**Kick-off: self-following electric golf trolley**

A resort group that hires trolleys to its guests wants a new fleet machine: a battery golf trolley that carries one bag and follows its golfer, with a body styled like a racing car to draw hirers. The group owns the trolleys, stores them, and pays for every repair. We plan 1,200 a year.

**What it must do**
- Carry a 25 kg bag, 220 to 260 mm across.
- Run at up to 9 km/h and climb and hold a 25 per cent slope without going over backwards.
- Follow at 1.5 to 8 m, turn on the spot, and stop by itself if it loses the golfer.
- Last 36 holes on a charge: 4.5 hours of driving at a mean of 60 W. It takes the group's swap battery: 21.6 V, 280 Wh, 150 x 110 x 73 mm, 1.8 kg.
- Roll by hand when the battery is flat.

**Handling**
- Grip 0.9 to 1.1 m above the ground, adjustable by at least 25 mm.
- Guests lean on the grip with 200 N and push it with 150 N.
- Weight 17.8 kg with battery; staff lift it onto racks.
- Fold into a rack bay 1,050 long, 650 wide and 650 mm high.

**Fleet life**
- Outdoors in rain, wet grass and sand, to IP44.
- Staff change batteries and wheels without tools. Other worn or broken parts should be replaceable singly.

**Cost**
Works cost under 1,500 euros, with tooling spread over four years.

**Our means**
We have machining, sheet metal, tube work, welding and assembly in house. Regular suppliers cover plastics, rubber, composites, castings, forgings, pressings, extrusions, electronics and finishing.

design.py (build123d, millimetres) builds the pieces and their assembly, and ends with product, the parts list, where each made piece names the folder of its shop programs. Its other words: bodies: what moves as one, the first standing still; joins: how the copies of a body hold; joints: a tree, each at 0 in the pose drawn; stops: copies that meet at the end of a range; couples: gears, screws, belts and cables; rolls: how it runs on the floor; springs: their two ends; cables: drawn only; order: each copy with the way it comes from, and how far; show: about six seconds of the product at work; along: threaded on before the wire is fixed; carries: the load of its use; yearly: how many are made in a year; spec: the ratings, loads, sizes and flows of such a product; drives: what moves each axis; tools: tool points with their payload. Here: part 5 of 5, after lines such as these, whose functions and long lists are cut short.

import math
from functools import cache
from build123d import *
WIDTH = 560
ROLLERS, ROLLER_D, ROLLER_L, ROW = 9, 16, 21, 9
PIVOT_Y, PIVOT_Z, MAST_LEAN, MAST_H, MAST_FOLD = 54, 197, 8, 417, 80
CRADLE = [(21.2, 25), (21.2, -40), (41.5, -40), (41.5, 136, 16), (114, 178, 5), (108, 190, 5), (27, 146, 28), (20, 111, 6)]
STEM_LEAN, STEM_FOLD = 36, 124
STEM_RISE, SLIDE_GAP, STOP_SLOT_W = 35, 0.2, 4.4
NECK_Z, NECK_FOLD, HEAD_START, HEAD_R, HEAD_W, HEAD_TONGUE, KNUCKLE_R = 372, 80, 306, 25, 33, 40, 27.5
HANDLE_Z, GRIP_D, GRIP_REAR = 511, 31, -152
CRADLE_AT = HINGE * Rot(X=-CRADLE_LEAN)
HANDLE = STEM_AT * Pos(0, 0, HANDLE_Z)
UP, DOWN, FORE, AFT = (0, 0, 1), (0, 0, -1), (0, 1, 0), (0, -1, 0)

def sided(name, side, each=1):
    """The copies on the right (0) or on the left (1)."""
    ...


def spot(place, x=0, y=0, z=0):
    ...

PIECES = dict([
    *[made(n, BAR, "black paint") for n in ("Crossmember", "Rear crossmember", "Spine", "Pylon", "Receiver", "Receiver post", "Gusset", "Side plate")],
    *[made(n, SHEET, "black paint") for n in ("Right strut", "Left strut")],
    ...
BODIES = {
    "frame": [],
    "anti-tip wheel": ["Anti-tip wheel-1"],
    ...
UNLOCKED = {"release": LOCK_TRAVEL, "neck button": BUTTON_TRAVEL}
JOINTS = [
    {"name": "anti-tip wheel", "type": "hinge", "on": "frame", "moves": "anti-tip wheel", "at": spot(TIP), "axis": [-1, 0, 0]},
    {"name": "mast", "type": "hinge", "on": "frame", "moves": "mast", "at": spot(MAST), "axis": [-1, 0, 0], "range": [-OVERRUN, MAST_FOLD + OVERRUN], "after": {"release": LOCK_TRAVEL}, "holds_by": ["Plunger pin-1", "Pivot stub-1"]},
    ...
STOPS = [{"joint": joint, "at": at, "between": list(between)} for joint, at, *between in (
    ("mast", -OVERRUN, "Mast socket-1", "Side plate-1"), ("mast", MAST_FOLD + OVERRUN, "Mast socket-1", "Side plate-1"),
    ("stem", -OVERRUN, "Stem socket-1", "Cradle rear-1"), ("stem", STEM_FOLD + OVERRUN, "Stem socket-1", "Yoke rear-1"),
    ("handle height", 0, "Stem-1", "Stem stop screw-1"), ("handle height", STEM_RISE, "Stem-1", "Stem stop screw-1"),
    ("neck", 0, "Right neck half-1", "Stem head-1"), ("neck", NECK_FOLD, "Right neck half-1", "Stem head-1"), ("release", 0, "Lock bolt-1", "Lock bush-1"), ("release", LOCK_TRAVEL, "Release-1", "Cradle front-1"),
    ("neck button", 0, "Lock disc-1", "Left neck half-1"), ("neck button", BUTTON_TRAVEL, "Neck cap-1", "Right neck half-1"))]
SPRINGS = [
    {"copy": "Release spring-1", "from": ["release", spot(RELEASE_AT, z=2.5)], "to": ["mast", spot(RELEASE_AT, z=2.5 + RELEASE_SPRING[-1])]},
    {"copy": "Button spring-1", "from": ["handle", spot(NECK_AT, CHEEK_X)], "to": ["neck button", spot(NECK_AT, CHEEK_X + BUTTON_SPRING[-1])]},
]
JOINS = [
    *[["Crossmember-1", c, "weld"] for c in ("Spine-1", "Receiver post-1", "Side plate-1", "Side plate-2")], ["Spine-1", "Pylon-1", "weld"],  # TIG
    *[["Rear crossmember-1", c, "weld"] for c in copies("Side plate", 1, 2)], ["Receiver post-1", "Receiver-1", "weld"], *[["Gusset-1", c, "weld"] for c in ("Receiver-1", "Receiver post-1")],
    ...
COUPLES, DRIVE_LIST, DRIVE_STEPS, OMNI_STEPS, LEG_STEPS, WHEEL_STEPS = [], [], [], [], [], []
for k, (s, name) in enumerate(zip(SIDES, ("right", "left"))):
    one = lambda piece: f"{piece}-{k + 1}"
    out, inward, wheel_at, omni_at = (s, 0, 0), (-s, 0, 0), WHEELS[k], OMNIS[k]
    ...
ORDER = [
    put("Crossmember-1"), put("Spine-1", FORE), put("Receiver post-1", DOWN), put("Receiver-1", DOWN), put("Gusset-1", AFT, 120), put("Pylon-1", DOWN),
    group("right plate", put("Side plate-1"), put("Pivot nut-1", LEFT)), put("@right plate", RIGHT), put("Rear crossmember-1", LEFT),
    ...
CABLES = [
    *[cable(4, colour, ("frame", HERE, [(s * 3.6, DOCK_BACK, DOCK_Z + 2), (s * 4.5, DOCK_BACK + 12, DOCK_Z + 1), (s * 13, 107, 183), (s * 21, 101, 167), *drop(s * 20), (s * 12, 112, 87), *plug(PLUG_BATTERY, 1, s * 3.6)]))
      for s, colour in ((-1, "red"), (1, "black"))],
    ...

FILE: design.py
product = {
    "name": "Self-following electric golf trolley",
    "yearly": 1200,
    "pieces": PIECES,
    "bodies": BODIES,
    "joins": JOINS,
    "joints": JOINTS,
    "stops": STOPS,
    "couples": COUPLES,
    "springs": SPRINGS,
    "drives": DRIVE_LIST,
    "rolls": {"along": [0, 1, 0], "wheels": [["right wheel", "Tyre-1"], ["left wheel", "Tyre-2"], *[[f"{name} omni wheel", *sided("Roller", k, 2 * ROLLERS)] for k, name in enumerate(("right", "left"))]]},
    # The bag leans in the cradle, strapped to the eyes in its horns; its foot lies on the nose, in the stirrup of a strap that hooks into the front wishbones. The straps are stowed behind the rear cover
    "tools": [{"on": "Cradle front-1", "at": spot(CRADLE_AT, 0, 0, CRADLE[-1][1]), "payload_kg": 25}],
    "carries": [{"on": ["Cradle front-1", "Cradle rear-1"], "newtons": 150}, {"on": ["Nose shell-1"], "newtons": 200}],
    "cables": CABLES,
    "order": ORDER,
    "show": [
        {"move": {"roll": 800}, "seconds": 2},
        {"move": {"handle height": STEM_RISE}, "seconds": 0.4},
        {"move": {"handle height": 0}, "seconds": 0.4},
        {"move": UNLOCKED, "seconds": 0.4},
        {"move": {"mast": MAST_FOLD, "neck": NECK_FOLD}, "seconds": 1.2},
        {"move": {"stem": STEM_FOLD}, "seconds": 1},
        {"move": {"stem": 0}, "seconds": 0.8},
        {"move": {"mast": 0, "neck": 0}, "seconds": 1},
        {"move": {"release": 0, "neck button": 0}, "seconds": 0.3},
        {"move": {"roll": 0}, "seconds": 1.5},
    ],
    # The body sheds splashes and drains; the drive board and the key board lie in gasketed rooms, and are varnished
    "spec": {"grams": 17800, "size": [WIDTH, None, None], "volts": 21.6, "watts": 60, "run_hours": 4.5, "ip": 44, "use": "vehicle, outdoor",
             "loads": [{"on": "Grip-1", "at": spot(HANDLE, 0, GRIP_REAR, GRIP_D / 2), "newtons": n, "way": list(push)} for n, push in ((200, DOWN), (150, FORE))]},
}
